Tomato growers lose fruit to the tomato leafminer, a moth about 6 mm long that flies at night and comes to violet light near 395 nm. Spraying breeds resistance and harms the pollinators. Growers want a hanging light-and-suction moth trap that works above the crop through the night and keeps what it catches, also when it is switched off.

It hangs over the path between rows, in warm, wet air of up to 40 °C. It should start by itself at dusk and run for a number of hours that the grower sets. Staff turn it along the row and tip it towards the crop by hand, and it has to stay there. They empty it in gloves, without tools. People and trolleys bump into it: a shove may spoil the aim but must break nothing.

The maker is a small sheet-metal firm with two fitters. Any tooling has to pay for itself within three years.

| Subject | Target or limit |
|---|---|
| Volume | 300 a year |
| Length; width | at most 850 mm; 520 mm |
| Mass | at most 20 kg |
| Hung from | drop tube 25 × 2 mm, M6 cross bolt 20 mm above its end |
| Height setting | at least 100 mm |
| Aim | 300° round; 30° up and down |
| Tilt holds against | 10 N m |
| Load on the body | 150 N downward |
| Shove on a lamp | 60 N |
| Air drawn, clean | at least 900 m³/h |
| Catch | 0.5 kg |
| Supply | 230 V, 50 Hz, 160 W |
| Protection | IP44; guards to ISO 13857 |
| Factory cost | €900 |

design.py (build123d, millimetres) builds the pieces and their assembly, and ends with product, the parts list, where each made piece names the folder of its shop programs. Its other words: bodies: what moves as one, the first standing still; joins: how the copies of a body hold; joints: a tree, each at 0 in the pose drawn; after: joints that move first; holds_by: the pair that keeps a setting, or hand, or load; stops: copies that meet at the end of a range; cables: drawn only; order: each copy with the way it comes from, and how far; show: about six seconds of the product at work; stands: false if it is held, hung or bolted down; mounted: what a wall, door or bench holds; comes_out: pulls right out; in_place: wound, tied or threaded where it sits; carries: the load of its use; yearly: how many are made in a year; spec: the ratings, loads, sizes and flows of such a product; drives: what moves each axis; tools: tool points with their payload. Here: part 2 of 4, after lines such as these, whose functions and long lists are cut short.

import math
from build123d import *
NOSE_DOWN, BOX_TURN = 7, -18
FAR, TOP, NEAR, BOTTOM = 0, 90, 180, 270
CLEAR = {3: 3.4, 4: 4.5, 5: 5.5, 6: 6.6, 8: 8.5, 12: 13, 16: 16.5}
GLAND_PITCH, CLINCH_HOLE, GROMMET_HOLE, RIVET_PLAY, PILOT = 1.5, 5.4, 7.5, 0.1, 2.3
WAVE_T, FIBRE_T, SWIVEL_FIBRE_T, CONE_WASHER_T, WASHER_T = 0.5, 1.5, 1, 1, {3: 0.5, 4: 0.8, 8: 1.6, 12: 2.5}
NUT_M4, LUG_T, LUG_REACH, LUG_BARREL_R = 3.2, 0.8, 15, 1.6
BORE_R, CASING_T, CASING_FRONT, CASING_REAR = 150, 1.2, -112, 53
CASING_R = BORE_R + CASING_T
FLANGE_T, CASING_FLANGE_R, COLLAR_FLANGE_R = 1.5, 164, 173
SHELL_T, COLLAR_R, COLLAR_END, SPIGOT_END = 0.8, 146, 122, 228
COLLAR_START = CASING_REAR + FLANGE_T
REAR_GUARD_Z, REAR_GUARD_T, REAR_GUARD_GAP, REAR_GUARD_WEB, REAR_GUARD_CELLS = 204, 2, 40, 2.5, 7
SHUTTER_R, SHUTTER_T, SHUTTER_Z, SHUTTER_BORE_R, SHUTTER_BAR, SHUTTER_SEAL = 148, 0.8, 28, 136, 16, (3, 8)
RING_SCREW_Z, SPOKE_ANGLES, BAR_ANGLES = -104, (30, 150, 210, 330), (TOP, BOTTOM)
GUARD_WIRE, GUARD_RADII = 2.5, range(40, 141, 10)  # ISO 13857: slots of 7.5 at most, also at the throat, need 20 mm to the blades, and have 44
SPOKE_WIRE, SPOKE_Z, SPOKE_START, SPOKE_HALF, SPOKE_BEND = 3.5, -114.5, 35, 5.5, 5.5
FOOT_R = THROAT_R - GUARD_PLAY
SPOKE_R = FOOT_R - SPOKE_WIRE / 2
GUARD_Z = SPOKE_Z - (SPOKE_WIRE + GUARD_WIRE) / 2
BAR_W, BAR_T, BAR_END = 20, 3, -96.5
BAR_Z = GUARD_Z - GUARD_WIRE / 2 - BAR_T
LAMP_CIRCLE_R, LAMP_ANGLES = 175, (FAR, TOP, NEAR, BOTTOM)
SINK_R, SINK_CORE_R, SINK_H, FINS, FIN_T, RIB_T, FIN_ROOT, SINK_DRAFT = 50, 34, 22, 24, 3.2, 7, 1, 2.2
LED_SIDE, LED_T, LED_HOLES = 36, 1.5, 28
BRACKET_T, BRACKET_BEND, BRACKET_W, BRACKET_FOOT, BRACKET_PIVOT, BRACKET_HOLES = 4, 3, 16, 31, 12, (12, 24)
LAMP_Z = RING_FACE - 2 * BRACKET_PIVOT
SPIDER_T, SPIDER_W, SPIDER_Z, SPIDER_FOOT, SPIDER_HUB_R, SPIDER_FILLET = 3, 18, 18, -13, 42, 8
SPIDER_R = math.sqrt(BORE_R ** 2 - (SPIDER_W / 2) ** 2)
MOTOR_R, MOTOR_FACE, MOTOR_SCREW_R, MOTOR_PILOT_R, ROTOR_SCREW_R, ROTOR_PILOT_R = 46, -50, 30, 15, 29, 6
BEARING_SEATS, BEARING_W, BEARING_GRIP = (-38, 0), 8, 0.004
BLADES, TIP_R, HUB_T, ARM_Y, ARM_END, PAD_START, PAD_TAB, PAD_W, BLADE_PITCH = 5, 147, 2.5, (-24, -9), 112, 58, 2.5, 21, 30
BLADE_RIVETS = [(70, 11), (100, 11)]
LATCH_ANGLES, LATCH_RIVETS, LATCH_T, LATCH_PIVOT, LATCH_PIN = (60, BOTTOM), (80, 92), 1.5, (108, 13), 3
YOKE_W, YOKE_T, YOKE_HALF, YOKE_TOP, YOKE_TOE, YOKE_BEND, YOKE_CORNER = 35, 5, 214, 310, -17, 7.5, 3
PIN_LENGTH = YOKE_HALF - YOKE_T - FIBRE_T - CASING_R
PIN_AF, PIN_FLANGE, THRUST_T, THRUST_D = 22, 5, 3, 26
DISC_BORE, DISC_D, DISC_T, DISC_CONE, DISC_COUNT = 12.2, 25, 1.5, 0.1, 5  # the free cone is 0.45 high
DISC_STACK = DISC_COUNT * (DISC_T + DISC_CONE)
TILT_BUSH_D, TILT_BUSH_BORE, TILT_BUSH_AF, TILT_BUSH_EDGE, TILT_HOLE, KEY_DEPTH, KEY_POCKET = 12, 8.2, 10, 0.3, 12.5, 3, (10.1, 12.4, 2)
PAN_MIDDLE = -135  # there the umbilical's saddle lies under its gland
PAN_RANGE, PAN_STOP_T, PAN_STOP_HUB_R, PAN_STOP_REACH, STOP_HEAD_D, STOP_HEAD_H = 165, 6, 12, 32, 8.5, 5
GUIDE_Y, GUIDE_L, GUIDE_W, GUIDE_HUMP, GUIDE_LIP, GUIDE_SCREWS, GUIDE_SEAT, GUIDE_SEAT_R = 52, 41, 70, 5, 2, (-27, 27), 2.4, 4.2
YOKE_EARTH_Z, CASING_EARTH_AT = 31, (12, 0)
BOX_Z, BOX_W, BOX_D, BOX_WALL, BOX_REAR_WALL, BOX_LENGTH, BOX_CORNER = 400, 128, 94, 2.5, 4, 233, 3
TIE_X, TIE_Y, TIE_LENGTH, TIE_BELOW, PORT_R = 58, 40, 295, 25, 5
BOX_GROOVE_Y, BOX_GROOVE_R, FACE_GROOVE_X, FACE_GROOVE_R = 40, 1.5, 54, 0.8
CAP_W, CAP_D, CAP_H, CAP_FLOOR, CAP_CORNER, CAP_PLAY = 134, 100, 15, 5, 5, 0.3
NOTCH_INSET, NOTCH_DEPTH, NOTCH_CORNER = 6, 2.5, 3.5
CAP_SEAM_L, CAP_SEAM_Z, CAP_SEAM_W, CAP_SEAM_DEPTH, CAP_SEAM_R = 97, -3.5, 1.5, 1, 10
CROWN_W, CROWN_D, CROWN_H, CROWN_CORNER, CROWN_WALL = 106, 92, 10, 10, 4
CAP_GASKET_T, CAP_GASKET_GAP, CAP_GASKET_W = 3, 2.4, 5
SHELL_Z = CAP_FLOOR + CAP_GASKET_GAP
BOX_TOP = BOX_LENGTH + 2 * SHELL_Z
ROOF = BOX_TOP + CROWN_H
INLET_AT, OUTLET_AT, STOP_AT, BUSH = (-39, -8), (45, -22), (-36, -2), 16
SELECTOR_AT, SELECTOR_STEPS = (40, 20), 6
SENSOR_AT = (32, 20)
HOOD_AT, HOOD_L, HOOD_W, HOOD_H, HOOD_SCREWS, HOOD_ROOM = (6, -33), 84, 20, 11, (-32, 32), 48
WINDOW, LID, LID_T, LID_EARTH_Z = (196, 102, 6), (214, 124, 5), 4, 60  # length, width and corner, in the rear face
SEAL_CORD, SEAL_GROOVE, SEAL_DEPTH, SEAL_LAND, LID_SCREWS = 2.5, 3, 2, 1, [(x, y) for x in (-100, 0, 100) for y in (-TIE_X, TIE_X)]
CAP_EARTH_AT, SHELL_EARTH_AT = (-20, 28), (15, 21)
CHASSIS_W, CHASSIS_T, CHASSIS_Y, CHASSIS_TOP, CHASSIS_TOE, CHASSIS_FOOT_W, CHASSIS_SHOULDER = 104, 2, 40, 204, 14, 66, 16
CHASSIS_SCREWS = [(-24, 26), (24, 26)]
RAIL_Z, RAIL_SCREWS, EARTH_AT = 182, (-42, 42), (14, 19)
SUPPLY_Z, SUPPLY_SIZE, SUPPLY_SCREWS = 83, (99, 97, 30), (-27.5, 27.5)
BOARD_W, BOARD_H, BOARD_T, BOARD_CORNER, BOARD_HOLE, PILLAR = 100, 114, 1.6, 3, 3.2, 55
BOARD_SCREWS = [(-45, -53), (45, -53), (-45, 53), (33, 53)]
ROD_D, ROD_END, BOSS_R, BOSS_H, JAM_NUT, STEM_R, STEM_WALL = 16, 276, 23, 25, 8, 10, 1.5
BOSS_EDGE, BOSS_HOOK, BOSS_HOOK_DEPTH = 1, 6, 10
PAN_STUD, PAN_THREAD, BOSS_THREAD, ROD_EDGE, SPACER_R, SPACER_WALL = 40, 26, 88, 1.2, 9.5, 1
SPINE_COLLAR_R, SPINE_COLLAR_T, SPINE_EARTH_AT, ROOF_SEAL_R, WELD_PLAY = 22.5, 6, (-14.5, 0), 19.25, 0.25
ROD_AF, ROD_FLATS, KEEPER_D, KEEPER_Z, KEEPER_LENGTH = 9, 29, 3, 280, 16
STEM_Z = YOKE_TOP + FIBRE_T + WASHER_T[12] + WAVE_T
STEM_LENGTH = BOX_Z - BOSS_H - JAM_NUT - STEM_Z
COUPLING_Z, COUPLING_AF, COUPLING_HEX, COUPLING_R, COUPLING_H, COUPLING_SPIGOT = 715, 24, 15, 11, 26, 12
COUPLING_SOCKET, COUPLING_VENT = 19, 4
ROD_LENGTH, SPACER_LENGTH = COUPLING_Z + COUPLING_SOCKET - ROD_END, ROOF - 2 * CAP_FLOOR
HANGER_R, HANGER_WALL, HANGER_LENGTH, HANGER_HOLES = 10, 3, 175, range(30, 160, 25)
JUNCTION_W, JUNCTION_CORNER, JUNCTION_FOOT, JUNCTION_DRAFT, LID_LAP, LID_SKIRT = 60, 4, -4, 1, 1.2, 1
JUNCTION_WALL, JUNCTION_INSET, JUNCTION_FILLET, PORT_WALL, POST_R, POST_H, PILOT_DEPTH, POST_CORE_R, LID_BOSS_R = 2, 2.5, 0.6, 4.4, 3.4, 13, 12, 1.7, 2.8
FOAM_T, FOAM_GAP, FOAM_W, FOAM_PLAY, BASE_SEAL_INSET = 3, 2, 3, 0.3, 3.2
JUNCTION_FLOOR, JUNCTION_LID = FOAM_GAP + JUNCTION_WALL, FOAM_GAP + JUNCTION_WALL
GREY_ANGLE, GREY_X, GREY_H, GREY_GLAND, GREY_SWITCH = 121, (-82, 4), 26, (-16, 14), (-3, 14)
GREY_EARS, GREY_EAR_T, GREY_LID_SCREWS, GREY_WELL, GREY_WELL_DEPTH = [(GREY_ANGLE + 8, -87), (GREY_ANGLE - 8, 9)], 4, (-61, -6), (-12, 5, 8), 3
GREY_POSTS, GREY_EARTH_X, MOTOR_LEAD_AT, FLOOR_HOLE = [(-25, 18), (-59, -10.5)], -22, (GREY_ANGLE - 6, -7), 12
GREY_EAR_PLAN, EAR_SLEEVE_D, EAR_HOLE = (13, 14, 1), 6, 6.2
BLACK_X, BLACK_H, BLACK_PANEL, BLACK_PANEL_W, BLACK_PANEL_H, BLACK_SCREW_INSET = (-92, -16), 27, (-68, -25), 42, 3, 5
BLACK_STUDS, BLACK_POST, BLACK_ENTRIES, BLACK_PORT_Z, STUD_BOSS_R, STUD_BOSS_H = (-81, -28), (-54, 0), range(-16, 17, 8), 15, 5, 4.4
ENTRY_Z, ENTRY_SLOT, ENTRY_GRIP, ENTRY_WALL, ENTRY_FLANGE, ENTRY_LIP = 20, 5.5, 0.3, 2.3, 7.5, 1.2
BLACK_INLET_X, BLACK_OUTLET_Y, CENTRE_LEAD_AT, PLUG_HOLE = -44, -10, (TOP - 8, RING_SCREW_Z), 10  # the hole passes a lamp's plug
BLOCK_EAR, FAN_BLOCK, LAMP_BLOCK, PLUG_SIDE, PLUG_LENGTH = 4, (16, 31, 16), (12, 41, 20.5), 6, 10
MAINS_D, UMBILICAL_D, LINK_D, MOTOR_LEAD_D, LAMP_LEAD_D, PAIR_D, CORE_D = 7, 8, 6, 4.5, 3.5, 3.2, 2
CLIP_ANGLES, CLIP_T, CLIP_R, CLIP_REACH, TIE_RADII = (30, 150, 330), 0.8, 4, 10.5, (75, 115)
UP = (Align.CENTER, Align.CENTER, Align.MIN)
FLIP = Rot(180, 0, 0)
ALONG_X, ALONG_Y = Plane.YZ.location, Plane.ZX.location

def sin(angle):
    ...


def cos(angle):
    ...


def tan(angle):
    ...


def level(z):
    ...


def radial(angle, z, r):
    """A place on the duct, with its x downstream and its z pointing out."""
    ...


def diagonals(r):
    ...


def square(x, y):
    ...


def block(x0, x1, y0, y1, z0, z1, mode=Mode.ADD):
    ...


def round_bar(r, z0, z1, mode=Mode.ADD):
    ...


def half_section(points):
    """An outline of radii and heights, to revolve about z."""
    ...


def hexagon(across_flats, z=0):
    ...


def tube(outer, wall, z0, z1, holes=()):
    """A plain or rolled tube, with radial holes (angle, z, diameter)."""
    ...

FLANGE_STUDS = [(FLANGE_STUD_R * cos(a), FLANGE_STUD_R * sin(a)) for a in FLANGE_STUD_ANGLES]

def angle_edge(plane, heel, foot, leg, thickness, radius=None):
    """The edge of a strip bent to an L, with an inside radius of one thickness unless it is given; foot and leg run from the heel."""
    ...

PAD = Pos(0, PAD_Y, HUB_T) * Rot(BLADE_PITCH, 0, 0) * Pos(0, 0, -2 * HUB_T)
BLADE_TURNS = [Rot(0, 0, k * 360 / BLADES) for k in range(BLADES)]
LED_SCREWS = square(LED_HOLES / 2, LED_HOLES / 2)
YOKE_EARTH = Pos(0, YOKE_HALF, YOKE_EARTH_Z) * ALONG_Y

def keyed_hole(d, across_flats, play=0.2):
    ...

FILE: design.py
def make_pan_stop():
    """Keyed on the rod's flats, it keeps the pan's drag off the nut; its lug meets a screw's head under the crossbar"""
    taper = math.degrees(math.asin((PAN_STOP_HUB_R + STOP_HEAD_D / 2) / PAN_STOP_REACH)) - (180 - PAN_RANGE)
    tip_r = PAN_STOP_HUB_R - PAN_STOP_REACH * sin(taper)
    root, tip = [(r * cos(taper), -y - r * sin(taper)) for r, y in ((PAN_STOP_HUB_R, 0), (tip_r, PAN_STOP_REACH))]
    hole = keyed_hole(12, ROD_AF)
    with BuildPart() as part:
        with BuildSketch():
            with BuildLine():
                Line(root, tip)
                ThreePointArc(tip, (0, -PAN_STOP_REACH - tip_r), (-tip[0], tip[1]))
                Line((-tip[0], tip[1]), (-root[0], root[1]))
                ThreePointArc((-root[0], root[1]), (0, PAN_STOP_HUB_R), root)
            make_face()
            add(hole, mode=Mode.SUBTRACT)
        extrude(amount=PAN_STOP_T)
    return part.part


def make_stem():
    return tube(STEM_R, STEM_WALL, 0, STEM_LENGTH)


HOOK_HOLE = Pos(0, BOSS_R, BOSS_H / 2) * ALONG_Y


def make_spine_rod():
    """From its lower end: an M12 stud with flats for the pan, M16 for the boss, and plain bar up into the coupling."""
    r = ROD_D / 2
    with BuildPart() as part:
        revolve(half_section([(0, 0), (6 - ROD_EDGE, 0), (6, ROD_EDGE), (6, PAN_STUD), (r - ROD_EDGE, PAN_STUD), (r, PAN_STUD + ROD_EDGE), (r, ROD_LENGTH), (0, ROD_LENGTH)]), Axis.Z)
        with Locations(Pos(0, 0, KEEPER_Z - ROD_END) * ALONG_Y):
            Cylinder(KEEPER_D / 2, ROD_D, mode=Mode.SUBTRACT)
        with PolarLocations(0, 2):
            block(ROD_AF / 2, r, -r, r, 0, ROD_FLATS, Mode.SUBTRACT)
    return part.part


def make_spine_collar():
    """Seal-welded round the rod, it is the box's upper stop; its stud earths the spine, and clocks the box to the pan's stops"""
    with BuildPart() as part:
        round_bar(SPINE_COLLAR_R, 0, SPINE_COLLAR_T)
        round_bar((ROD_D + WELD_PLAY) / 2, 0, SPINE_COLLAR_T, Mode.SUBTRACT)
        with Locations(SPINE_EARTH_AT):
            round_bar(2, 0, SPINE_COLLAR_T, Mode.SUBTRACT)
    return part.part


def make_box_boss():
    """Screwed up the rod, it draws caps and spacer tight against the spine's collar."""
    with BuildPart() as part:
        round_bar(BOSS_R, 0, BOSS_H)
        chamfer(part.edges().filter_by(GeomType.CIRCLE), BOSS_EDGE)
        round_bar(ROD_D / 2, 0, BOSS_H, Mode.SUBTRACT)
        with Locations(HOOK_HOLE):
            round_bar(BOSS_HOOK / 2, -BOSS_HOOK_DEPTH, 0, Mode.SUBTRACT)
    return part.part


def make_box_spacer():
    """Takes the rod's preload past the gaskets, and sets their squeeze"""
    return tube(SPACER_R, SPACER_WALL, 0, SPACER_LENGTH)


COUPLING_SPIGOT_R = HANGER_R - HANGER_WALL - 0.15


def make_coupling():
    """The rod is welded into its socket, which is vented into the tube"""
    top = COUPLING_H + COUPLING_SPIGOT
    with BuildPart() as part:
        extrude(hexagon(COUPLING_AF), COUPLING_HEX)
        revolve(half_section([(0, 0), (COUPLING_R, 0), (COUPLING_R, COUPLING_H), (COUPLING_SPIGOT_R, COUPLING_H),
                              (COUPLING_SPIGOT_R, top - 1), (COUPLING_SPIGOT_R - 1, top), (0, top)]), Axis.Z)
        round_bar((ROD_D + WELD_PLAY) / 2, 0, COUPLING_SOCKET, Mode.SUBTRACT)
        round_bar(COUPLING_VENT / 2, 0, top, Mode.SUBTRACT)
    return part.part


def make_hanger_tube():
    """It goes into the greenhouse's 25 x 2 drop tube, and takes an M6 through bolt in one of its holes."""
    return tube(HANGER_R, HANGER_WALL, 0, HANGER_LENGTH, [(a, z, CLEAR[6]) for z in HANGER_HOLES for a in (0, 180)])


# ---------------------------------------------------------------- control box
TIES = square(TIE_X, TIE_Y)
POCKET = (BOX_W + 2 * CAP_PLAY, BOX_D + 2 * CAP_PLAY, BOX_CORNER + CAP_PLAY)
CROWN_POCKET = (CROWN_W - 2 * CROWN_WALL, CROWN_D - 2 * CROWN_WALL, CROWN_CORNER - CROWN_WALL)
BOTTOM_HOLES = [(0, 0, CLEAR[ROD_D]), *[(*at, CLEAR[4]) for at in (*TIES, CAP_EARTH_AT)], *[(-x, -y, CLEAR[4]) for x, y in CHASSIS_SCREWS]]
TOP_HOLES = [(0, 0, CLEAR[ROD_D]), *[(*at, CLEAR[4]) for at in (*TIES, SPINE_EARTH_AT)], *[(HOOD_AT[0] + x, HOOD_AT[1], CLEAR[3]) for x in HOOD_SCREWS]]
REAR_FACE = Pos(0, BOX_D / 2, BOX_LENGTH / 2) * ALONG_Y  # x up, z out
SHELL_EARTH = Pos(BOX_W / 2, *SHELL_EARTH_AT) * ALONG_X
LID_EARTH_X = LID_EARTH_Z - BOX_TOP / 2
SEAL_LINE = tuple(size + grow * (SEAL_LAND + SEAL_GROOVE / 2) for size, grow in zip(WINDOW, (2, 2, 1)))


def box_frame(wall, rear):
    """The box's outline less its room, with a port for a tie rod in each corner."""
    with BuildSketch() as room:
        with Locations((0, (wall - rear) / 2)):
            Rectangle(BOX_W - 2 * wall, BOX_D - wall - rear)
        with Locations(*[(x + math.copysign(PORT_R, x), y + math.copysign(PORT_R, y)) for x, y in TIES]):
            RectangleRounded(4 * PORT_R, 4 * PORT_R, PORT_R - 1, mode=Mode.SUBTRACT)
    with BuildSketch() as frame:
        RectangleRounded(BOX_W, BOX_D, BOX_CORNER)
        add(room.sketch, mode=Mode.SUBTRACT)
        with Locations(*TIES):
            Circle(CLEAR[4] / 2, mode=Mode.SUBTRACT)
    return frame.sketch


def box_section():
    """A groove runs down the narrow sides beside each corner, and a finer one down each edge of the front."""
    frame = box_frame(BOX_WALL, BOX_REAR_WALL)
    with BuildSketch() as section:
        add(frame)
        with GridLocations(BOX_W, 2 * BOX_GROOVE_Y, 2, 2):
            Circle(BOX_GROOVE_R, mode=Mode.SUBTRACT)
        with Locations(*[(x, -BOX_D / 2) for x in (-FACE_GROOVE_X, FACE_GROOVE_X)]):
            Circle(FACE_GROOVE_R, mode=Mode.SUBTRACT)
    return section.sketch


def make_box_shell():
    """The lid's screws end in the tie rods' ports, outside the seals."""
    with BuildPart() as part:
        extrude(box_section(), BOX_LENGTH)
        with BuildSketch(Plane(REAR_FACE)):
            RectangleRounded(*WINDOW)
        extrude(amount=-BOX_REAR_WALL, mode=Mode.SUBTRACT)
        with Locations(*[REAR_FACE * Pos(*at) for at in LID_SCREWS]):
            round_bar(1.5, TIE_Y - BOX_D / 2, 0, Mode.SUBTRACT)
        with Locations(SHELL_EARTH):
            round_bar(2, -BOX_WALL, 0, Mode.SUBTRACT)
    return part.part


def make_box_lid():
    """Every terminal screw of breaker and relay, the terminals and the board are reached through it while the trap hangs"""
    length, width, corner = SEAL_LINE
    with BuildPart() as part:
        with BuildSketch():
            RectangleRounded(*LID)
            with Locations(*LID_SCREWS):
                Circle(CLEAR[3] / 2, mode=Mode.SUBTRACT)
            with Locations((LID_EARTH_X, 0)):
                Circle(2, mode=Mode.SUBTRACT)
        extrude(amount=LID_T)
        with BuildSketch():
            for grow, mode in ((SEAL_GROOVE, Mode.ADD), (-SEAL_GROOVE, Mode.SUBTRACT)):
                RectangleRounded(length + grow, width + grow, corner + grow / 2, mode=mode)
        extrude(amount=SEAL_DEPTH, mode=Mode.SUBTRACT)
    return part.part


def make_lid_seal():
    with BuildSketch() as line:
        RectangleRounded(*SEAL_LINE)
    with BuildPart() as part:
        with BuildSketch(Plane.YZ):
            with Locations((SEAL_LINE[1] / 2, 0)):
                Circle(SEAL_CORD / 2)
        sweep(path=line.wire())
    return part.part


def make_cap_gasket():
    with BuildPart() as part:
        extrude(box_frame(CAP_GASKET_W, CAP_GASKET_W), CAP_GASKET_T)
    return part.part


def plain_holes(holes):
    for x, y, d in holes:
        with Locations((x, y)):
            Cylinder(d / 2, 4 * CAP_H, mode=Mode.SUBTRACT)


def make_bottom_cap():
    """The tie rods' nuts sit in notches at its corners."""
    with BuildPart() as part:
        with BuildSketch():
            RectangleRounded(CAP_W, CAP_D, CAP_CORNER)
        extrude(amount=CAP_H)
        with BuildSketch(level(CAP_FLOOR)):
            RectangleRounded(*POCKET)
        extrude(amount=CAP_H, mode=Mode.SUBTRACT)
        with BuildSketch():
            with GridLocations(2 * (TIE_X - NOTCH_INSET + CAP_H), 2 * (TIE_Y - NOTCH_INSET + CAP_H), 2, 2):
                RectangleRounded(2 * CAP_H, 2 * CAP_H, NOTCH_CORNER)
        extrude(amount=NOTCH_DEPTH, mode=Mode.SUBTRACT)
        plain_holes(BOTTOM_HOLES + [(*OUTLET_AT, 16), (*STOP_AT, BUSH), (*SELECTOR_AT, BUSH)])  # M16 x 1.5 for a gland and two switches
    return part.part


def make_top_cap():
    """z = 0 is the shoulder that the tie rods' nuts bear on. A seam runs along its front, and the roof has a groove for the O-ring under the spine's collar."""
    with BuildPart() as part:
        with BuildSketch():
            RectangleRounded(CAP_W, CAP_D, CAP_CORNER)
        extrude(amount=-CAP_H)
        with BuildSketch():
            RectangleRounded(CROWN_W, CROWN_D, CROWN_CORNER)
        extrude(amount=CROWN_H)
        with BuildSketch(level(-CAP_FLOOR)):
            RectangleRounded(*POCKET)
        extrude(amount=-CAP_H, mode=Mode.SUBTRACT)
        with BuildSketch(level(CROWN_H - CAP_FLOOR)):
            RectangleRounded(*CROWN_POCKET)
        extrude(amount=-CAP_H, mode=Mode.SUBTRACT)
        with BuildSketch(level(CAP_SEAM_Z)):
            with Locations((0, CAP_SEAM_DEPTH - CAP_D / 2 - CAP_SEAM_R)):
                SlotCenterToCenter(CAP_SEAM_L, 2 * CAP_SEAM_R)
        extrude(amount=CAP_SEAM_W, mode=Mode.SUBTRACT)
        with BuildSketch(level(CROWN_H)):
            Circle(ROOF_SEAL_R + SEAL_GROOVE / 2)
            Circle(ROOF_SEAL_R - SEAL_GROOVE / 2, mode=Mode.SUBTRACT)
        extrude(amount=-SEAL_DEPTH, mode=Mode.SUBTRACT)
        plain_holes(TOP_HOLES + [(*INLET_AT, 16), (*SENSOR_AT, BUSH), (*HOOD_AT, 8)])  # M16 x 1.5 for a gland and the sensor, M8 for the breather
    return part.part


def make_vent_hood():
    """Keeps drips and dust off the breather; it opens to the rear."""
    with BuildPart() as part:
        with BuildSketch():
            RectangleRounded(HOOD_L, HOOD_W, 3)
        extrude(amount=HOOD_H)
        chamfer(part.edges().group_by(Axis.Z)[-1], 1)
        block(-HOOD_ROOM / 2, HOOD_ROOM / 2, 2 - HOOD_W / 2, HOOD_W / 2 - 2, 0, HOOD_H - 2, Mode.SUBTRACT)
        block(4 - HOOD_ROOM / 2, HOOD_ROOM / 2 - 4, 0, HOOD_W, 0, 1, Mode.SUBTRACT)
        with Locations(*[(x, 0) for x in HOOD_SCREWS]):
            round_bar(PILOT / 2, 0, HOOD_H - 2, Mode.SUBTRACT)
    return part.part


def make_breather():
    with BuildPart() as part:
        round_bar(4, -6, 0)
        extrude(hexagon(12), 6)
        round_bar(1.5, -6, 4, Mode.SUBTRACT)
    return part.part


CHASSIS_HOLES = [(*EARTH_AT, 4), *[(x, RAIL_Z, CLEAR[4]) for x in RAIL_SCREWS], *[(x, SUPPLY_Z, CLEAR[3]) for x in SUPPLY_SCREWS],
                 *[(x, SUPPLY_Z + z, CLEAR[3]) for x, z in BOARD_SCREWS]]


def on_chassis(x, z, out=0):
    """A place on the chassis' front, with its z pointing forward."""
    return Pos(x, CHASSIS_Y - out, z) * Rot(90, 0, 0)


def make_chassis():
    """Stands on the bottom cap and carries all the electrics"""
    back = CHASSIS_Y + CHASSIS_T
    with BuildPart() as part:
        extrude(angle_edge(Plane.YZ, (back, CAP_FLOOR), CHASSIS_TOE - back, CHASSIS_TOP - CAP_FLOOR, CHASSIS_T), CHASSIS_FOOT_W / 2, both=True)
        block(-CHASSIS_W / 2, CHASSIS_W / 2, CHASSIS_Y, back, CHASSIS_SHOULDER, CHASSIS_TOP)
        for x, z, d in CHASSIS_HOLES:
            with Locations(on_chassis(x, z)):
                round_bar(d / 2, -CHASSIS_T, 0, Mode.SUBTRACT)
        with Locations(*[(x, y, CAP_FLOOR) for x, y in CHASSIS_SCREWS]):
            round_bar(CLINCH_HOLE / 2, 0, CHASSIS_T, Mode.SUBTRACT)
    return part.part


def make_control_board():
    """Dusk timer, relay output and five short-proof constant-current lamp channels"""
    with BuildPart() as part:
        with BuildSketch():
            RectangleRounded(BOARD_W, BOARD_H, BOARD_CORNER)
            with Locations(*BOARD_SCREWS):
                Circle(BOARD_HOLE / 2, mode=Mode.SUBTRACT)
        extrude(amount=BOARD_T)
    return part.part


def make_rail():
    """Top-hat rail 35 x 7.5, EN 60715."""
    half = CHASSIS_W / 2
    with BuildPart() as part:
        block(-half, half, -13.5, 13.5, 0, 7.5)
        block(-half, half, -17.5, 17.5, 6.5, 7.5)
        block(-half, half, -12.5, 12.5, 1, 7.5, Mode.SUBTRACT)
        with Locations(*[(x, 0) for x in RAIL_SCREWS]):
            round_bar(CLEAR[4] / 2, 0, 1, Mode.SUBTRACT)
    return part.part


def rail_device(width, height, depth, nose=0):
    """A modular device clipped on the EN 60715 rail; z = 0 is the chassis."""
    with BuildPart() as part:
        block(-width / 2, width / 2, -height / 2, height / 2, 3, depth)
        if nose:
            block(-width / 2, width / 2, -22.5, 22.5, depth, depth + nose)
        block(-width, width, -17.5, 17.5, 6.5, 7.5, Mode.SUBTRACT)
        block(-width, width, -16, 16, 0, 7.5, Mode.SUBTRACT)
    return part.part


def make_breaker():
    return rail_device(35.6, 82, 51, 18)


def make_relay():
    return rail_device(17.5, 78, 51, 18)


def make_terminal():
    return rail_device(6, 50, 46)


def make_supply():
    w, h, depth = SUPPLY_SIZE
    with BuildPart() as part:
        block(-w / 2, w / 2, -h / 2, h / 2, 0, depth)
        with Locations(*[(x, 0) for x in SUPPLY_SCREWS]):
            round_bar(1.5, 0, 5, Mode.SUBTRACT)
        with Locations((0, 0, depth)):
            with GridLocations(8, 30, 10, 2):
                Box(3, 24, 2, mode=Mode.SUBTRACT)
    return part.part


def make_pillar():
    with BuildPart() as part:
        extrude(hexagon(5.5), PILLAR)
        round_bar(1.5, 0, 8, Mode.SUBTRACT)
        round_bar(1.5, PILLAR - 8, PILLAR, Mode.SUBTRACT)
    return part.part


def make_stop_switch():
    with BuildPart() as part:
        round_bar(BUSH / 2, -20, 0)
        round_bar(10, 0, 3)
        round_bar(6.5, 3, 20)
        fillet(part.edges().group_by(Axis.Z)[-1], 2)
    return part.part


def make_selector():
    """Its dial has a tick for each step: test, 2, 4, 6 or 8 hours from dusk, and dusk to dawn."""
    with BuildPart() as part:
        round_bar(BUSH / 2, -18, 0)
        round_bar(11, 0, 2)
        with Locations((0, 0, 2)):
            with PolarLocations(10, SELECTOR_STEPS):
                Box(2, 0.6, 0.6, mode=Mode.SUBTRACT)
        round_bar(8.5, 2, 16)
        fillet(part.edges().group_by(Axis.Z)[-1], 1.5)
        block(2, 9, -0.5, 0.5, 15, 16, Mode.SUBTRACT)
    return part.part


def make_dusk_sensor():
    """It looks up, away from the lamps"""
    with BuildPart() as part:
        round_bar(BUSH / 2, -12, 0)
        extrude(hexagon(19), 2.5)
        round_bar(6, 2.5, 5.5)
        fillet(part.edges().group_by(Axis.Z)[-1], 2.5)
    return part.part


# ---------------------------------------------------------------- junction boxes
GREY, BLACK = radial(GREY_ANGLE, 0, CASING_R), radial(TOP, 0, CASING_R)
BLACK_LID_SCREWS = [(x, way * (JUNCTION_W / 2 - BLACK_SCREW_INSET)) for x in (BLACK_X[0] + BLACK_SCREW_INSET, BLACK_X[1] - BLACK_SCREW_INSET) for way in (1, -1)]
GREY_OPENINGS = [(GREY_ANGLE, GREY_EARTH_X), MOTOR_LEAD_AT]
GREY_EAR_SEATS = [GREY.inverse() * radial(a, z, CASING_R + GREY_EAR_T) for a, z in GREY_EARS]


def wall_seat(x, y, turn, z):
    """A place on a box's drafted wall, with its z pointing out; turn is the way that the wall faces."""
    return Pos(x, y, JUNCTION_FOOT) * Rot(0, 0, turn) * Rot(0, -JUNCTION_DRAFT, 0) * Pos(0, 0, z - JUNCTION_FOOT) * ALONG_X


GREY_GLAND_SEAT, GREY_SWITCH_SEAT = wall_seat(GREY_X[1], GREY_GLAND[0], 0, GREY_GLAND[1]), wall_seat(GREY_X[0], GREY_SWITCH[0], 180, GREY_SWITCH[1])
BLACK_INLET_SEAT, BLACK_OUTLET_SEAT = wall_seat(BLACK_INLET_X, JUNCTION_W / 2, 90, BLACK_PORT_Z), wall_seat(BLACK_X[1], BLACK_OUTLET_Y, 0, BLACK_PORT_Z)
ENTRY_SEATS = [wall_seat(BLACK_X[0], y, 180, ENTRY_Z) for y in BLACK_ENTRIES]
GREY_PORTS, BLACK_PORTS = [(GREY_GLAND_SEAT, 12), (GREY_SWITCH_SEAT, 12)], [(BLACK_INLET_SEAT, 16), (BLACK_OUTLET_SEAT, 12)]  # tapped, pitch 1.5


def junction_plan(x, z, inset=0, width=JUNCTION_W):
    with BuildSketch(level(z)) as plan:
        with Locations((sum(x) / 2, 0)):
            RectangleRounded(x[1] - x[0] - 2 * inset, width - 2 * inset, JUNCTION_CORNER - inset)
    return plan.sketch


def casing_round(rise, mode=Mode.ADD):
    """The casing's outside, or a round that stands off it, in a box's frame."""
    with Locations(BLACK.inverse()):
        round_bar(CASING_R + rise, 2 * CASING_FRONT, 2 * CASING_REAR, mode)


def junction_underside(x, posts):
    """What the mould's saddle half forms: the casing's round, the recess for the base seal, and a core in each tall post."""
    with BuildPart() as part:
        extrude(junction_plan(x, 2 * JUNCTION_FOOT, JUNCTION_INSET), 4 * -JUNCTION_FOOT)
        casing_round(FOAM_GAP, Mode.INTERSECT)
        casing_round(0)
        for at, top in posts:
            if top > POST_H:
                with Locations((*at, JUNCTION_FOOT)):
                    Cone(POST_CORE_R, POST_CORE_R - 0.2, top - PILOT_DEPTH - JUNCTION_WALL - JUNCTION_FOOT, align=UP)
    return part.part


def junction_body(x, height, posts, ports):
    """An open box with a saddle; its wall is thicker at each port."""
    with BuildPart() as room:
        extrude(junction_plan(x, height, JUNCTION_INSET), -height, taper=JUNCTION_DRAFT)
        casing_round(JUNCTION_FLOOR, Mode.SUBTRACT)
        fillet(room.faces().sort_by()[0].edges(), JUNCTION_FILLET)
    underside = junction_underside(x, posts)
    with BuildPart() as part:
        extrude(junction_plan(x, JUNCTION_FOOT), height - JUNCTION_FOOT, taper=JUNCTION_DRAFT)
        add(room.part, mode=Mode.SUBTRACT)
        for seat, size in ports:
            out = (seat * Pos(0, 0, 1)).position - seat.position
            with BuildSketch(Plane((seat.position.X, seat.position.Y, 0), x_dir=(-out.X, -out.Y, 0))):
                with Locations((1, 0)):
                    Rectangle(PORT_WALL - 1.2, size + 5, align=(Align.MIN, Align.CENTER))
            extrude(amount=seat.position.Z + size / 2 + 2, taper=JUNCTION_DRAFT)
        for at, top in posts:
            with Locations(at):
                Cone(POST_R + top * tan(JUNCTION_DRAFT), POST_R, top, align=UP)
            with Locations(Pos(*at, top) * FLIP):
                Cone(PILOT / 2 + 0.1, PILOT / 2 - 0.05, min(PILOT_DEPTH, top - JUNCTION_FLOOR), align=UP, mode=Mode.SUBTRACT)
        add(underside, mode=Mode.SUBTRACT)
    return part.part


def port_holes(ports):
    for seat, size in ports:
        with Locations(seat):
            round_bar(size / 2, -PORT_WALL - 0.5, 0.5, Mode.SUBTRACT)


def lid_room(x, height):
    """Inside the skirt, which laps the box and covers its gasket."""
    with BuildPart() as part:
        extrude(junction_plan(x, height - LID_SKIRT, 0.15), LID_SKIRT + FOAM_GAP, taper=JUNCTION_DRAFT)
        fillet(part.edges().group_by(Axis.Z)[-1], JUNCTION_FILLET)
    return part.part


def lid_blank(x, height):
    with BuildPart() as part:
        extrude(junction_plan(x, height - LID_SKIRT, -LID_LAP), LID_SKIRT + JUNCTION_LID, taper=JUNCTION_DRAFT)
        chamfer(part.edges().group_by(Axis.Z)[-1], 1)
    return part.part


def make_lid_gasket(x, screws=()):
    """Closed-cell foam, which the lid squeezes by a third before it seats on the posts"""
    with BuildPart() as part:
        extrude(junction_plan(x, 0, FOAM_PLAY), FOAM_T)
        extrude(junction_plan(x, 0, FOAM_PLAY + FOAM_W), FOAM_T, mode=Mode.SUBTRACT)
        for at in screws:
            with Locations(at):
                round_bar(LID_BOSS_R + 1.7, 0, FOAM_T)
                round_bar(LID_BOSS_R, 0, FOAM_T, Mode.SUBTRACT)
    return part.part


BASE_SEAL_R = CASING_R + (FOAM_GAP + FOAM_T) / 2
BASE_SEAL_HALF = math.degrees(math.asin((JUNCTION_W / 2 - BASE_SEAL_INSET) / BASE_SEAL_R))
GREY_SEAL = (GREY_ANGLE, GREY_X, [(*at, FLOOR_HOLE) for at in GREY_OPENINGS])
BLACK_SEAL = (TOP, BLACK_X, [(TOP, z, 2 * STUD_BOSS_R + 0.5) for z in BLACK_STUDS])

def make_base_seal(angle, x, holes):
    """A pad of closed-cell foam between the casing and a box's floor, squeezed by a third"""
    with BuildPart() as part:
        with BuildSketch(Plane.XZ.rotated((0, 0, angle - BASE_SEAL_HALF))):
            with Locations((BASE_SEAL_R - FOAM_T, x[0] + BASE_SEAL_INSET)):
                Rectangle(FOAM_T, x[1] - x[0] - 2 * BASE_SEAL_INSET, align=Align.MIN)
        revolve(axis=Axis.Z, revolution_arc=2 * BASE_SEAL_HALF)
        for a, z, d in holes:
            with Locations(radial(a, z, BASE_SEAL_R)):
                Cylinder(d / 2, 4 * FOAM_T, mode=Mode.SUBTRACT)
    return part.part


GREY_WELL_Z = GREY_H + JUNCTION_LID - GREY_WELL_DEPTH
GREY_BOX_POSTS = [*[((x, 0), GREY_WELL_Z - JUNCTION_WALL) for x in GREY_LID_SCREWS], *[(at, POST_H) for at in GREY_POSTS]]
BLACK_BOX_POSTS = [*[(at, BLACK_H) for at in BLACK_LID_SCREWS], (BLACK_POST, POST_H)]


def fan_box_moulding():
    body = junction_body(GREY_X, GREY_H, GREY_BOX_POSTS, GREY_PORTS)
    with BuildPart() as ears:
        with BuildSketch(level(JUNCTION_FOOT)):
            with Locations(*[(seat.position.X, seat.position.Y) for seat in GREY_EAR_SEATS]):
                RectangleRounded(*GREY_EAR_PLAN)
        extrude(amount=GREY_EAR_T - JUNCTION_FOOT, taper=JUNCTION_DRAFT)
        casing_round(GREY_EAR_T, Mode.INTERSECT)
        casing_round(0, Mode.SUBTRACT)
    with BuildPart() as part:
        add([body, ears.part])
        with Locations(*[(GREY.inverse() * radial(*at, CASING_R + FOAM_GAP)).position for at in GREY_OPENINGS]):
            round_bar(FLOOR_HOLE / 2, -1, JUNCTION_WALL + 1, Mode.SUBTRACT)
    return part.part


def make_fan_box():
    """The fan's terminal box; the earth stud and the motor's lead come up through its floor. Steel sleeves keep the screws' force off its ears."""
    moulding = fan_box_moulding()
    with BuildPart() as part:
        add(moulding)
        port_holes(GREY_PORTS)
        with Locations(*GREY_EAR_SEATS):
            round_bar(EAR_HOLE / 2, -GREY_EAR_T - 1, 0, Mode.SUBTRACT)
    return part.part


def fan_lid_room():
    room, (back, ahead, half), wall = lid_room(GREY_X, GREY_H), GREY_WELL, 1.5
    with BuildPart() as part:
        add(room)
        for x in GREY_LID_SCREWS:
            extrude(junction_plan((x + back - wall, x + ahead + wall), GREY_H + FOAM_GAP, width=2 * (half + wall)), -FOAM_GAP - LID_SKIRT, taper=JUNCTION_DRAFT, mode=Mode.SUBTRACT)
    return part.part


def make_fan_box_lid():
    """Its screws lie in two wells, whose floors seat on the posts."""
    blank, room, (back, ahead, half) = lid_blank(GREY_X, GREY_H), fan_lid_room(), GREY_WELL
    with BuildPart() as part:
        add(blank)
        add(room, mode=Mode.SUBTRACT)
        for x in GREY_LID_SCREWS:
            extrude(junction_plan((x + back - 2, x + ahead + 2), GREY_H + JUNCTION_LID, 2, 2 * half + 4), -GREY_WELL_DEPTH, taper=JUNCTION_DRAFT, mode=Mode.SUBTRACT)
            with Locations((x, 0)):
                round_bar(1.6, GREY_WELL_Z - JUNCTION_WALL, GREY_WELL_Z, Mode.SUBTRACT)
    return part.part


def make_fan_switch():
    with BuildPart() as part:
        round_bar(6, -14, 0)
        round_bar(10, 0, 4)
        round_bar(7, 4, 14)
        fillet(part.edges().group_by(Axis.Z)[-1], 4)
    return part.part


def eared_block(length, width, height):
    """A part that lies on the box's floor, with an ear for the post at its origin."""
    with BuildPart() as part:
        block(BLOCK_EAR, BLOCK_EAR + length, -width / 2, width / 2, JUNCTION_FLOOR - POST_H, JUNCTION_FLOOR - POST_H + height)
        block(-BLOCK_EAR, BLOCK_EAR, -BLOCK_EAR, BLOCK_EAR, 0, 2)
        round_bar(1.6, 0, 2, Mode.SUBTRACT)
    return part.part


def make_capacitor():
    return eared_block(37, 16, 20)


def make_fan_terminals():
    return eared_block(*FAN_BLOCK)


def entry_outline(width, height, draft=JUNCTION_DRAFT):
    """A U round a lamp's lead, open toward the rim."""
    mouth = width / 2 + height * tan(draft)
    with BuildSketch() as outline:
        with BuildLine():
            Polyline((width / 2, 0), (mouth, height), (-mouth, height), (-width / 2, 0))
            ThreePointArc((-width / 2, 0), (0, -width / 2), (width / 2, 0))
        make_face()
    return outline.sketch


def make_entry_grommet():
    """Slit to open round the lead; it slides down its slot, and the lid's gasket shuts on its top"""
    height = BLACK_H - ENTRY_Z
    body, flange = entry_outline(ENTRY_SLOT + ENTRY_GRIP, height), entry_outline(ENTRY_FLANGE, height - 2 * LID_SKIRT, 0)
    with BuildPart() as part:
        extrude(body, ENTRY_WALL, dir=(0, 0, -1))
        for z in (0, -ENTRY_WALL - ENTRY_LIP):
            extrude(level(z) * flange, ENTRY_LIP, dir=(0, 0, 1))
        round_bar(LAMP_LEAD_D / 2, -ENTRY_WALL - ENTRY_LIP, ENTRY_LIP, Mode.SUBTRACT)
    return part.part


def lamp_box_moulding():
    body, slot = junction_body(BLACK_X, BLACK_H, BLACK_BOX_POSTS, BLACK_PORTS), entry_outline(ENTRY_SLOT, BLACK_H - ENTRY_Z + 1)
    with BuildPart() as part:
        add(body)
        for seat in ENTRY_SEATS:
            extrude(seat * slot, ENTRY_WALL + 1, both=True, mode=Mode.SUBTRACT)
        with Locations(*[(x, 0) for x in BLACK_STUDS]):
            round_bar(STUD_BOSS_R, -1, STUD_BOSS_H)
            round_bar(CLEAR[4] / 2, -1, STUD_BOSS_H, Mode.SUBTRACT)
        casing_round(0, Mode.SUBTRACT)
    return part.part


def make_lamp_box():
    """Only 24 V is open in it: the fan's three cores run through uncut, in a sleeve. Each lamp's lead drops into a slot, with its plug on."""
    moulding = lamp_box_moulding()
    with BuildPart() as part:
        add(moulding)
        port_holes(BLACK_PORTS)
    return part.part


def lamp_lid_room():
    room = lid_room(BLACK_X, BLACK_H)
    with BuildPart() as part:
        add(room)
        extrude(junction_plan(BLACK_PANEL, BLACK_H + FOAM_GAP, JUNCTION_WALL, BLACK_PANEL_W), BLACK_PANEL_H, taper=JUNCTION_DRAFT)
        with Locations(*BLACK_LID_SCREWS):
            round_bar(LID_BOSS_R, BLACK_H, BLACK_H + FOAM_GAP, Mode.SUBTRACT)
    return part.part


def make_lamp_box_lid():
    blank, room = lid_blank(BLACK_X, BLACK_H), lamp_lid_room()
    with BuildPart() as part:
        add(blank)
        extrude(junction_plan(BLACK_PANEL, BLACK_H + JUNCTION_LID, width=BLACK_PANEL_W), BLACK_PANEL_H, taper=JUNCTION_DRAFT)
        fillet(part.edges().group_by(Axis.Z)[-1], 2)
        add(room, mode=Mode.SUBTRACT)
        with Locations(*[(x, y, BLACK_H) for x, y in BLACK_LID_SCREWS]):
            Cone(1.6, 1.7, JUNCTION_LID, align=UP, mode=Mode.SUBTRACT)
    return part.part


LAMP_SOCKETS = [Pos(BLOCK_EAR + LAMP_BLOCK[0] - PLUG_LENGTH / 2, -y, ENTRY_Z - POST_H) * ALONG_X for y in BLACK_ENTRIES]


def make_lamp_plug(grip=0.02):
    """One corner is cut off as its key."""
    with BuildPart() as part:
        with BuildSketch() as section:
            Rectangle(PLUG_SIDE + grip, PLUG_SIDE + grip)
            chamfer(section.vertices().group_by(Axis.X)[-1].sort_by(Axis.Y)[-1], 2)
        extrude(amount=PLUG_LENGTH)
    return part.part


def make_lamp_terminals():
    """A socket for each lamp at the front, and spring terminals for the umbilical's six lamp cores at the back."""
    body, socket = eared_block(*LAMP_BLOCK), make_lamp_plug(0)
    with BuildPart() as part:
        add(body)
        with Locations(*LAMP_SOCKETS):
            add(socket, mode=Mode.SUBTRACT)
    return part.part


# ---------------------------------------------------------------- motor
def make_motor_stator():
    """Flange, bearing tube, lamination stack and winding heads."""
    (front, rear), seat = BEARING_SEATS, 13 - BEARING_GRIP
    with BuildPart() as part:
        revolve(half_section([(seat, front), (16, front), (16, -33), (21, -33), (21, -39), (34, -39), (34, -32), (37, -32), (37, -6), (34, -6), (34, 2), (21, 2),
                              (21, -4), (16, -4), (16, 5), (MOTOR_R, 5), (MOTOR_R, SPIDER_Z), (MOTOR_PILOT_R, SPIDER_Z), (MOTOR_PILOT_R, SPIDER_Z + 2), (seat, SPIDER_Z + 2),
                              (seat, rear), (11, rear), (11, front + BEARING_W), (seat, front + BEARING_W)]), Axis.Z)
        with Locations(*diagonals(MOTOR_SCREW_R)):
            round_bar(2.5, SPIDER_Z - 11, SPIDER_Z, Mode.SUBTRACT)
    return part.part


def make_motor_rotor():
    """The bell with its cage, and the shaft that is cast into it."""
    front, clip = BEARING_SEATS[0], BEARING_SEATS[1] + BEARING_W
    with BuildPart() as part:
        revolve(half_section([(0, MOTOR_FACE - 3), (ROTOR_PILOT_R, MOTOR_FACE - 3), (ROTOR_PILOT_R, MOTOR_FACE), (MOTOR_R - 2, MOTOR_FACE), (MOTOR_R, MOTOR_FACE + 2),
                              (MOTOR_R, 4), (37.5, 4), (37.5, MOTOR_FACE + 9), (7, MOTOR_FACE + 9), (7, front), (5, front), (5, clip), (4.8, clip),
                              (4.8, clip + 1.1), (5, clip + 1.1), (5, clip + 3), (0, clip + 3)]), Axis.Z)
        with Locations(*diagonals(ROTOR_SCREW_R)):
            round_bar(2, MOTOR_FACE, MOTOR_FACE + 7.5, Mode.SUBTRACT)
    return part.part


# ---------------------------------------------------------------- standard parts
def headed(d, length, head_d, head_h, crown, drive):
    """A screw with a domed head and its recess."""
    with BuildPart() as part:
        revolve(half_section([(0, -length), (d / 2, -length), (d / 2, 0), (head_d / 2, 0), (head_d / 2, crown), (head_d * 0.4, (crown + 2 * head_h) / 3), (head_d / 4, head_h), (0, head_h)]), Axis.Z)
        extrude(hexagon(drive, head_h / 3), head_h, mode=Mode.SUBTRACT)
    return part.part


def make_button_screw(d, length):
    head_d, head_h, drive = {3: (5.7, 1.65, 2), 4: (7.6, 2.2, 2.5), 5: (9.5, 2.75, 3), 6: (10.5, 3.3, 4)}[d]
    return headed(d, length, head_d, head_h, 0.08 * d, drive)


def make_tapping_screw(length):
    return headed(2.9, length, 5.5, 2.4, 1.2, 2)


def make_hex_bolt(length):
    with BuildPart() as part:
        round_bar(4, -length, 0)
        extrude(hexagon(13), 5.3)
    return part.part


def make_stop_screw():
    with BuildPart() as part:
        round_bar(2.5, -6, 0)
        round_bar(STOP_HEAD_D / 2, 0, STOP_HEAD_H)
        extrude(hexagon(4, STOP_HEAD_H / 2), STOP_HEAD_H, mode=Mode.SUBTRACT)
    return part.part


def make_nut(d, height, collar=0):
    across_flats = {4: 7, 6: 11, 8: 13, 12: 18, 16: 24}[d]
    with BuildPart() as part:
        extrude(hexagon(across_flats), height)
        round_bar(across_flats * 0.46, 0, height + collar)
        round_bar(d / 2, 0, height + collar, Mode.SUBTRACT)
    return part.part


def make_rod(d, z0, z1):
    with BuildPart() as part:
        round_bar(d / 2, z0, z1)
    return part.part


def make_rivet(d, grip):
    head = [(0.875 * d, 0), (0.7 * d, 0.32 * d), (0.4 * d, 0.53 * d), (0, 0.6 * d)]
    with BuildPart() as part:
        revolve(half_section([(d / 2, 0), *head, *[(r, -grip - z) for r, z in head[::-1]], (d / 2, -grip)]), Axis.Z)
    return part.part


def make_ring_lug():
    with BuildPart() as part:
        round_bar(4, 0, LUG_T)
        block(0, LUG_REACH / 2 + 1, -LUG_BARREL_R + 0.3, LUG_BARREL_R - 0.3, 0, LUG_T)
        with Locations(Pos(0, 0, LUG_BARREL_R + 0.1) * ALONG_X):
            round_bar(LUG_BARREL_R, LUG_REACH / 2, LUG_REACH)
        round_bar(2.15, 0, LUG_T, Mode.SUBTRACT)
    return part.part


def make_circlip():
    with BuildPart() as part:
        round_bar(6.6, 0, 1)
        round_bar(4.8, 0, 1, Mode.SUBTRACT)
        block(0, 7, -1, 1, 0, 1, Mode.SUBTRACT)
    return part.part


def make_clinch_nut():
    with BuildPart() as part:
        round_bar(3.95, 0, 2)
        round_bar(CLINCH_HOLE / 2, -0.9, 0)
        round_bar(2, -0.9, 2, Mode.SUBTRACT)
    return part.part


def make_gland(size, cable):
    across_flats, height = {12: (15, 22), 16: (19, 25)}[size]
    dome = across_flats * 0.555
    with BuildPart() as part:
        revolve(half_section([(0, -8), (size / 2, -8), (size / 2, 5.5), (dome, 5.5), (dome, height - 6), (0.4 * across_flats, height), (0, height)]), Axis.Z)
        extrude(hexagon(across_flats), 3.5)
        round_bar(cable / 2 + 0.2, -8, height, Mode.SUBTRACT)
    return part.part


def make_spring_pin(length):
    return tube(KEEPER_D / 2, 0.6, -length / 2, length / 2)


def make_tube_plug():
    with BuildPart() as part:
        round_bar(HANGER_R, 0, 3)
        fillet(part.edges().sort_by()[-1], 1.5)
        round_bar(HANGER_R - HANGER_WALL + 0.02, -11, 0)
        round_bar(HANGER_R - HANGER_WALL - 1.5, -11, 0, Mode.SUBTRACT)
    return part.part


def make_grommet(panel, cable, hole=GROMMET_HOLE, flange=10):
    with BuildPart() as part:
        round_bar(flange / 2, -panel - 1.2, -panel)
        round_bar(hole / 2, -panel, 0)
        round_bar(flange / 2, 0, 1.2)
        round_bar(cable / 2, -panel - 1.2, 1.2, Mode.SUBTRACT)
    return part.part


def make_lead_clip():
    with BuildPart() as part:
        block(-CLIP_REACH, 6, -6, 6, 0, CLIP_T)
        with Locations(Pos(-CLIP_REACH, 0, CLIP_R + CLIP_T) * ALONG_Y):
            round_bar(CLIP_R + CLIP_T, -6, 6)
            round_bar(CLIP_R, -6, 6, Mode.SUBTRACT)
        round_bar(CLEAR[6] / 2, 0, CLIP_T, Mode.SUBTRACT)
    return part.part


def make_cable_tie(width, thickness, reach):
    """Round a flat bar below z = 0, and a lead that stands up to reach above it."""
    with BuildPart() as part:
        with BuildSketch(Plane.XZ) as loop:
            Polygon((-width / 2, -thickness), (width / 2, -thickness), (width / 2, 0), (2, reach), (-2, reach), (-width / 2, 0), align=None)
            inside = loop.sketch
            offset(amount=1)
            add(inside, mode=Mode.SUBTRACT)
        extrude(amount=1.8, both=True)
    return part.part


# ---------------------------------------------------------------- places
PIVOT = Pos(0, 0, (LAMP_CIRCLE_R + SINK_R) * cos(NOSE_DOWN) + (SINK_H - LAMP_Z) * sin(NOSE_DOWN))
DUCT = PIVOT * Rot(0, -NOSE_DOWN, 0) * Plane.YZ.location
BOX = PIVOT * Pos(0, 0, BOX_Z) * Rot(0, 0, BOX_TURN)
INSIDE = BOX * Rot(0, 0, 180)
SHELL = BOX * Pos(0, 0, SHELL_Z)
REAR = SHELL * REAR_FACE
FAN = DUCT * Pos(0, 0, MOTOR_FACE)
FAN_BOX, LAMP_BOX = DUCT * GREY, DUCT * BLACK
RIM_LAMPS = [DUCT * Rot(0, 0, a) * Pos(LAMP_CIRCLE_R, 0, LAMP_Z) * FLIP for a in LAMP_ANGLES]
LAMPS = RIM_LAMPS + [DUCT * Pos(0, 0, BAR_Z) * FLIP]
SWIVELS = [lamp * Pos(0, 0, -BRACKET_PIVOT) * ALONG_Y for lamp in RIM_LAMPS]
LATCHES = [DUCT * radial(a, 0, COLLAR_R) for a in LATCH_ANGLES]
BOARD = INSIDE * on_chassis(0, SUPPLY_Z, PILLAR)
RING_GRIPS = [(a, SPOKE_R - SPOKE_WIRE / 2) for a in SPOKE_ANGLES] + [(a, FOOT_R - BAR_T) for a in BAR_ANGLES]
UNDER_YOKE = YOKE_TOP - YOKE_T - FIBRE_T
DISC_SEAT = YOKE_HALF + FIBRE_T + THRUST_T
DISCS = [(DISC_SEAT + (k + 0.5) * DISC_STACK / DISC_COUNT, Rot(180 * k, 0, 0)) for k in range(DISC_COUNT)]
SPINE = PIVOT * Rot(0, 0, PAN_MIDDLE + 180)
SPINE_STUD, FAN_STUD = BOX * Pos(*SPINE_EARTH_AT, ROOF - CAP_FLOOR) * FLIP, FAN_BOX * Pos(GREY_EARTH_X, 0)
LUGS = [FAN_STUD * Pos(0, 0, 2 * NUT_M4 + k * LUG_T) * Rot(0, 0, turn) for k, turn in enumerate((-70, 70))] + [SPINE_STUD * Pos(0, 0, NUT_M4) * Rot(0, 0, -90)]
FLAPS = [DUCT * Rot(0, 0, a) for a in (FAR, NEAR)]
LAMP_STRIP = LAMP_BOX * Pos(*BLACK_POST, POST_H) * Rot(0, 0, 180)
BREAKER_X, RELAY_X, EARTH_TERMINAL_X, TERMINAL_X = 34, -19, 13, (-31, -37)
GUARD_RINGS = [f"Guard ring {letter}" for letter, _ in zip("ABCDEFGHIJK", GUARD_RADII)]


def up(z):
    return Pos(0, 0, z)


def on_duct(angle, z, r):
    return DUCT * radial(angle, z, r)


def at_pivots(r, turn=Location()):
    return [on_duct(a, 0, r) * turn for a in (FAR, NEAR)]


def behind_chassis(x, z):
    return INSIDE * on_chassis(x, z, -CHASSIS_T) * FLIP


PLACE = {
    "Hanger tube": [PIVOT * up(COUPLING_Z + COUPLING_H) * Rot(0, 0, 90)],
    "Tube plug": [PIVOT * up(COUPLING_Z + COUPLING_H + HANGER_LENGTH)],
    "Coupling": [PIVOT * up(COUPLING_Z)],
    "Spine rod": [SPINE * up(ROD_END)],
    "Spine collar": [BOX * up(ROOF)],
    "Spine earth stud": [SPINE_STUD * up(-CAP_FLOOR - SPINE_COLLAR_T)],
    "Roof seal": [BOX * up(ROOF - SEAL_DEPTH / 2)],
    "Box spacer": [BOX * up(CAP_FLOOR)],
    "Top cap": [BOX * up(BOX_TOP)],
    "Vent hood": [BOX * Pos(*HOOD_AT, ROOF)],
    "Breather": [BOX * Pos(*HOOD_AT, ROOF)],
    "Hood washer": [BOX * Pos(HOOD_AT[0] + x, HOOD_AT[1], ROOF - CAP_FLOOR) * FLIP for x in HOOD_SCREWS],
    "Hood screw": [BOX * Pos(HOOD_AT[0] + x, HOOD_AT[1], ROOF - CAP_FLOOR - WASHER_T[3]) * FLIP for x in HOOD_SCREWS],
    "Box shell": [SHELL],
    "Box lid": [REAR],
    "Lid seal": [REAR * up(SEAL_DEPTH / 2)],
    "Box lid screw": [REAR * Pos(*at, LID_T) for at in LID_SCREWS],
    "Cap gasket": [BOX * up(z - CAP_GASKET_T / 2) for z in (CAP_FLOOR + CAP_GASKET_GAP / 2, BOX_TOP - CAP_FLOOR - CAP_GASKET_GAP / 2)],
    "Bottom cap": [BOX],
    "Tie rod": [BOX * Pos(x, y, TIE_LENGTH - TIE_BELOW) for x, y in TIES],
    "Tie nut": [BOX * Pos(x, y) * end for end in (up(NOTCH_DEPTH) * FLIP, up(BOX_TOP)) for x, y in TIES],
    "Gland M16": [BOX * Pos(*INLET_AT, ROOF), BOX * Pos(*OUTLET_AT) * FLIP, LAMP_BOX * BLACK_INLET_SEAT],
    "Stop switch": [BOX * Pos(*STOP_AT) * FLIP],
    "Selector": [BOX * Pos(*SELECTOR_AT) * FLIP],
    "Dusk sensor": [BOX * Pos(*SENSOR_AT, ROOF)],
    "Chassis": [INSIDE],
    "Chassis nut": [INSIDE * Pos(x, y, CAP_FLOOR + CHASSIS_T) for x, y in CHASSIS_SCREWS],
    "Chassis screw": [INSIDE * Pos(x, y) * FLIP for x, y in CHASSIS_SCREWS],
    "Earth stud": [INSIDE * on_chassis(*EARTH_AT, -CHASSIS_T), SHELL * SHELL_EARTH * FLIP,
                   REAR * Pos(LID_EARTH_X, 0, LID_T) * FLIP, on_duct(*CASING_EARTH_AT, BORE_R)],
    "Fan earth stud": [FAN_STUD * up(-CASING_T)],
    "Earth nut": [INSIDE * on_chassis(*EARTH_AT), FAN_STUD, SHELL * SHELL_EARTH * FLIP * up(BOX_WALL), REAR * Pos(LID_EARTH_X, 0) * FLIP,
                  BOX * Pos(*CAP_EARTH_AT, CAP_FLOOR), on_duct(*CASING_EARTH_AT, CASING_R), PIVOT * YOKE_EARTH * FLIP * up(YOKE_T),
                  FAN_STUD * up(NUT_M4), FAN_STUD * up(2 * (NUT_M4 + LUG_T)), SPINE_STUD, SPINE_STUD * up(NUT_M4 + LUG_T)],
    "Earth lug": LUGS,
    "Earth screw": [BOX * Pos(*CAP_EARTH_AT) * FLIP, PIVOT * YOKE_EARTH],
    "Rail": [INSIDE * on_chassis(0, RAIL_Z)],
    "Rail screw": [behind_chassis(x, RAIL_Z) for x in RAIL_SCREWS],
    "Rail nut": [INSIDE * on_chassis(x, RAIL_Z, 1) for x in RAIL_SCREWS],
    "Breaker": [INSIDE * on_chassis(BREAKER_X, RAIL_Z)],
    "Fan relay": [INSIDE * on_chassis(RELAY_X, RAIL_Z)],
    "Terminal": [INSIDE * on_chassis(x, RAIL_Z) for x in TERMINAL_X],
    "Earth terminal": [INSIDE * on_chassis(EARTH_TERMINAL_X, RAIL_Z)],
    "Power supply": [INSIDE * on_chassis(0, SUPPLY_Z)],
    "Supply screw": [behind_chassis(x, SUPPLY_Z) for x in SUPPLY_SCREWS],
    "Pillar": [INSIDE * on_chassis(x, SUPPLY_Z + z) for x, z in BOARD_SCREWS],
    "Pillar screw": [behind_chassis(x, SUPPLY_Z + z) for x, z in BOARD_SCREWS],
    "Control board": [BOARD],
    "Board screw": [BOARD * Pos(x, y, BOARD_T) for x, y in BOARD_SCREWS],
    "Box boss": [BOX * up(-BOSS_H)],
    "Jam nut": [BOX * up(-BOSS_H) * FLIP],
    "Stem": [PIVOT * up(STEM_Z)],
    "Pan wave washer": [PIVOT * up(STEM_Z) * FLIP],
    "Pan washer": [PIVOT * up(STEM_Z - WAVE_T) * FLIP],
    "Pan friction washer": [PIVOT * up(z) * FLIP for z in (YOKE_TOP + FIBRE_T, YOKE_TOP - YOKE_T)],
    "Pan stop": [SPINE * up(UNDER_YOKE - PAN_STOP_T)],
    "Pan nut": [PIVOT * up(UNDER_YOKE - PAN_STOP_T) * FLIP],
    "Keeper pin": [SPINE * up(KEEPER_Z) * ALONG_Y],
    "Yoke": [PIVOT],
    "Stop screw": [PIVOT * Pos(0, -PAN_STOP_REACH, YOKE_TOP - YOKE_T) * FLIP],
    "Cable guide": [PIVOT * Pos(0, GUIDE_Y, YOKE_TOP)],
    "Guide screw": [PIVOT * Pos(0, GUIDE_Y + y, YOKE_TOP + GUIDE_SEAT) for y in GUIDE_SCREWS],
    "Pivot pin": at_pivots(CASING_R),
    "Pin washer": at_pivots(SPIDER_R - SPIDER_T, FLIP),
    "Pin nut": at_pivots(SPIDER_R - SPIDER_T - WASHER_T[8], FLIP),
    "Tilt friction washer": at_pivots(CASING_R + PIN_LENGTH) + at_pivots(YOKE_HALF),
    "Tilt thrust washer": at_pivots(YOKE_HALF + FIBRE_T),
    "Tilt spring washer": [place for r, turn in DISCS for place in at_pivots(r, turn)],
    "Tilt bush": at_pivots(CASING_R + PIN_LENGTH - KEY_DEPTH),
    "Tilt washer": at_pivots(DISC_SEAT + DISC_STACK),
    "Tilt bolt": at_pivots(DISC_SEAT + DISC_STACK + WASHER_T[8]),
    "Casing": [DUCT],
    "Casing flange": [DUCT * up(CASING_REAR - FLANGE_T)],
    "Collar flange": [DUCT * up(CASING_REAR)],
    "Collar spigot": [DUCT * FLIP],
    "Shutter frame": [DUCT],
    "Shutter seal": [DUCT * up((SHUTTER_Z + CASING_REAR) / 2)],
    "Shutter flap": FLAPS,
    "Rear guard": [DUCT * up(REAR_GUARD_Z)],
    "Flange stud": [DUCT * Pos(x, y, CASING_REAR - FLANGE_T) for x, y in FLANGE_STUDS],
    "Flange nut": [DUCT * Pos(x, y, COLLAR_START) for x, y in FLANGE_STUDS],
    "Motor spider": [DUCT],
    "Motor stator": [DUCT],
    "Motor rotor": [DUCT],
    "Bearing outer ring": [DUCT * up(z) for z in BEARING_SEATS],
    "Bearing inner ring": [DUCT * up(z) for z in BEARING_SEATS],
    "Circlip": [DUCT * up(BEARING_SEATS[1] + BEARING_W)],
    "Motor screw": [DUCT * Pos(x, y, SPIDER_Z + SPIDER_T) for x, y in diagonals(MOTOR_SCREW_R)],
    "Impeller hub": [FAN],
    "Blade": [FAN * turn * PAD for turn in BLADE_TURNS],
    "Blade rivet": [FAN * turn * PAD * Pos(x, y, HUB_T) for turn in BLADE_TURNS for x, y in BLADE_RIVETS],
    "Impeller screw": [FAN * Pos(x, y, -HUB_T) * FLIP for x, y in diagonals(ROTOR_SCREW_R)],
    "Intake ring": [DUCT * FLIP],
    "Ring screw": [on_duct(a, RING_SCREW_Z, CASING_R + CLIP_T * (a in CLIP_ANGLES)) for a, _ in RING_GRIPS],
    "Lead clip": [on_duct(a, RING_SCREW_Z, CASING_R) for a in CLIP_ANGLES],
    "Guard nut": [on_duct(a, RING_SCREW_Z, r) * FLIP * Rot(0, 0, 90) for a, r in RING_GRIPS],
    "Guard pad": [on_duct(a, RING_SCREW_Z, FOOT_R) for a, _ in RING_GRIPS],
    **{ring: [DUCT * up(GUARD_Z)] for ring in GUARD_RINGS},
    "Guard spoke": [DUCT * Rot(0, 0, a) for a in SPOKE_ANGLES],
    "Lamp bar": [DUCT],
    "Heat sink": LAMPS,
    "Emitter": [lamp * up(SINK_H) for lamp in LAMPS],
    "Emitter screw": [lamp * Pos(x, y, SINK_H + LED_T) for lamp in LAMPS for x, y in LED_SCREWS],
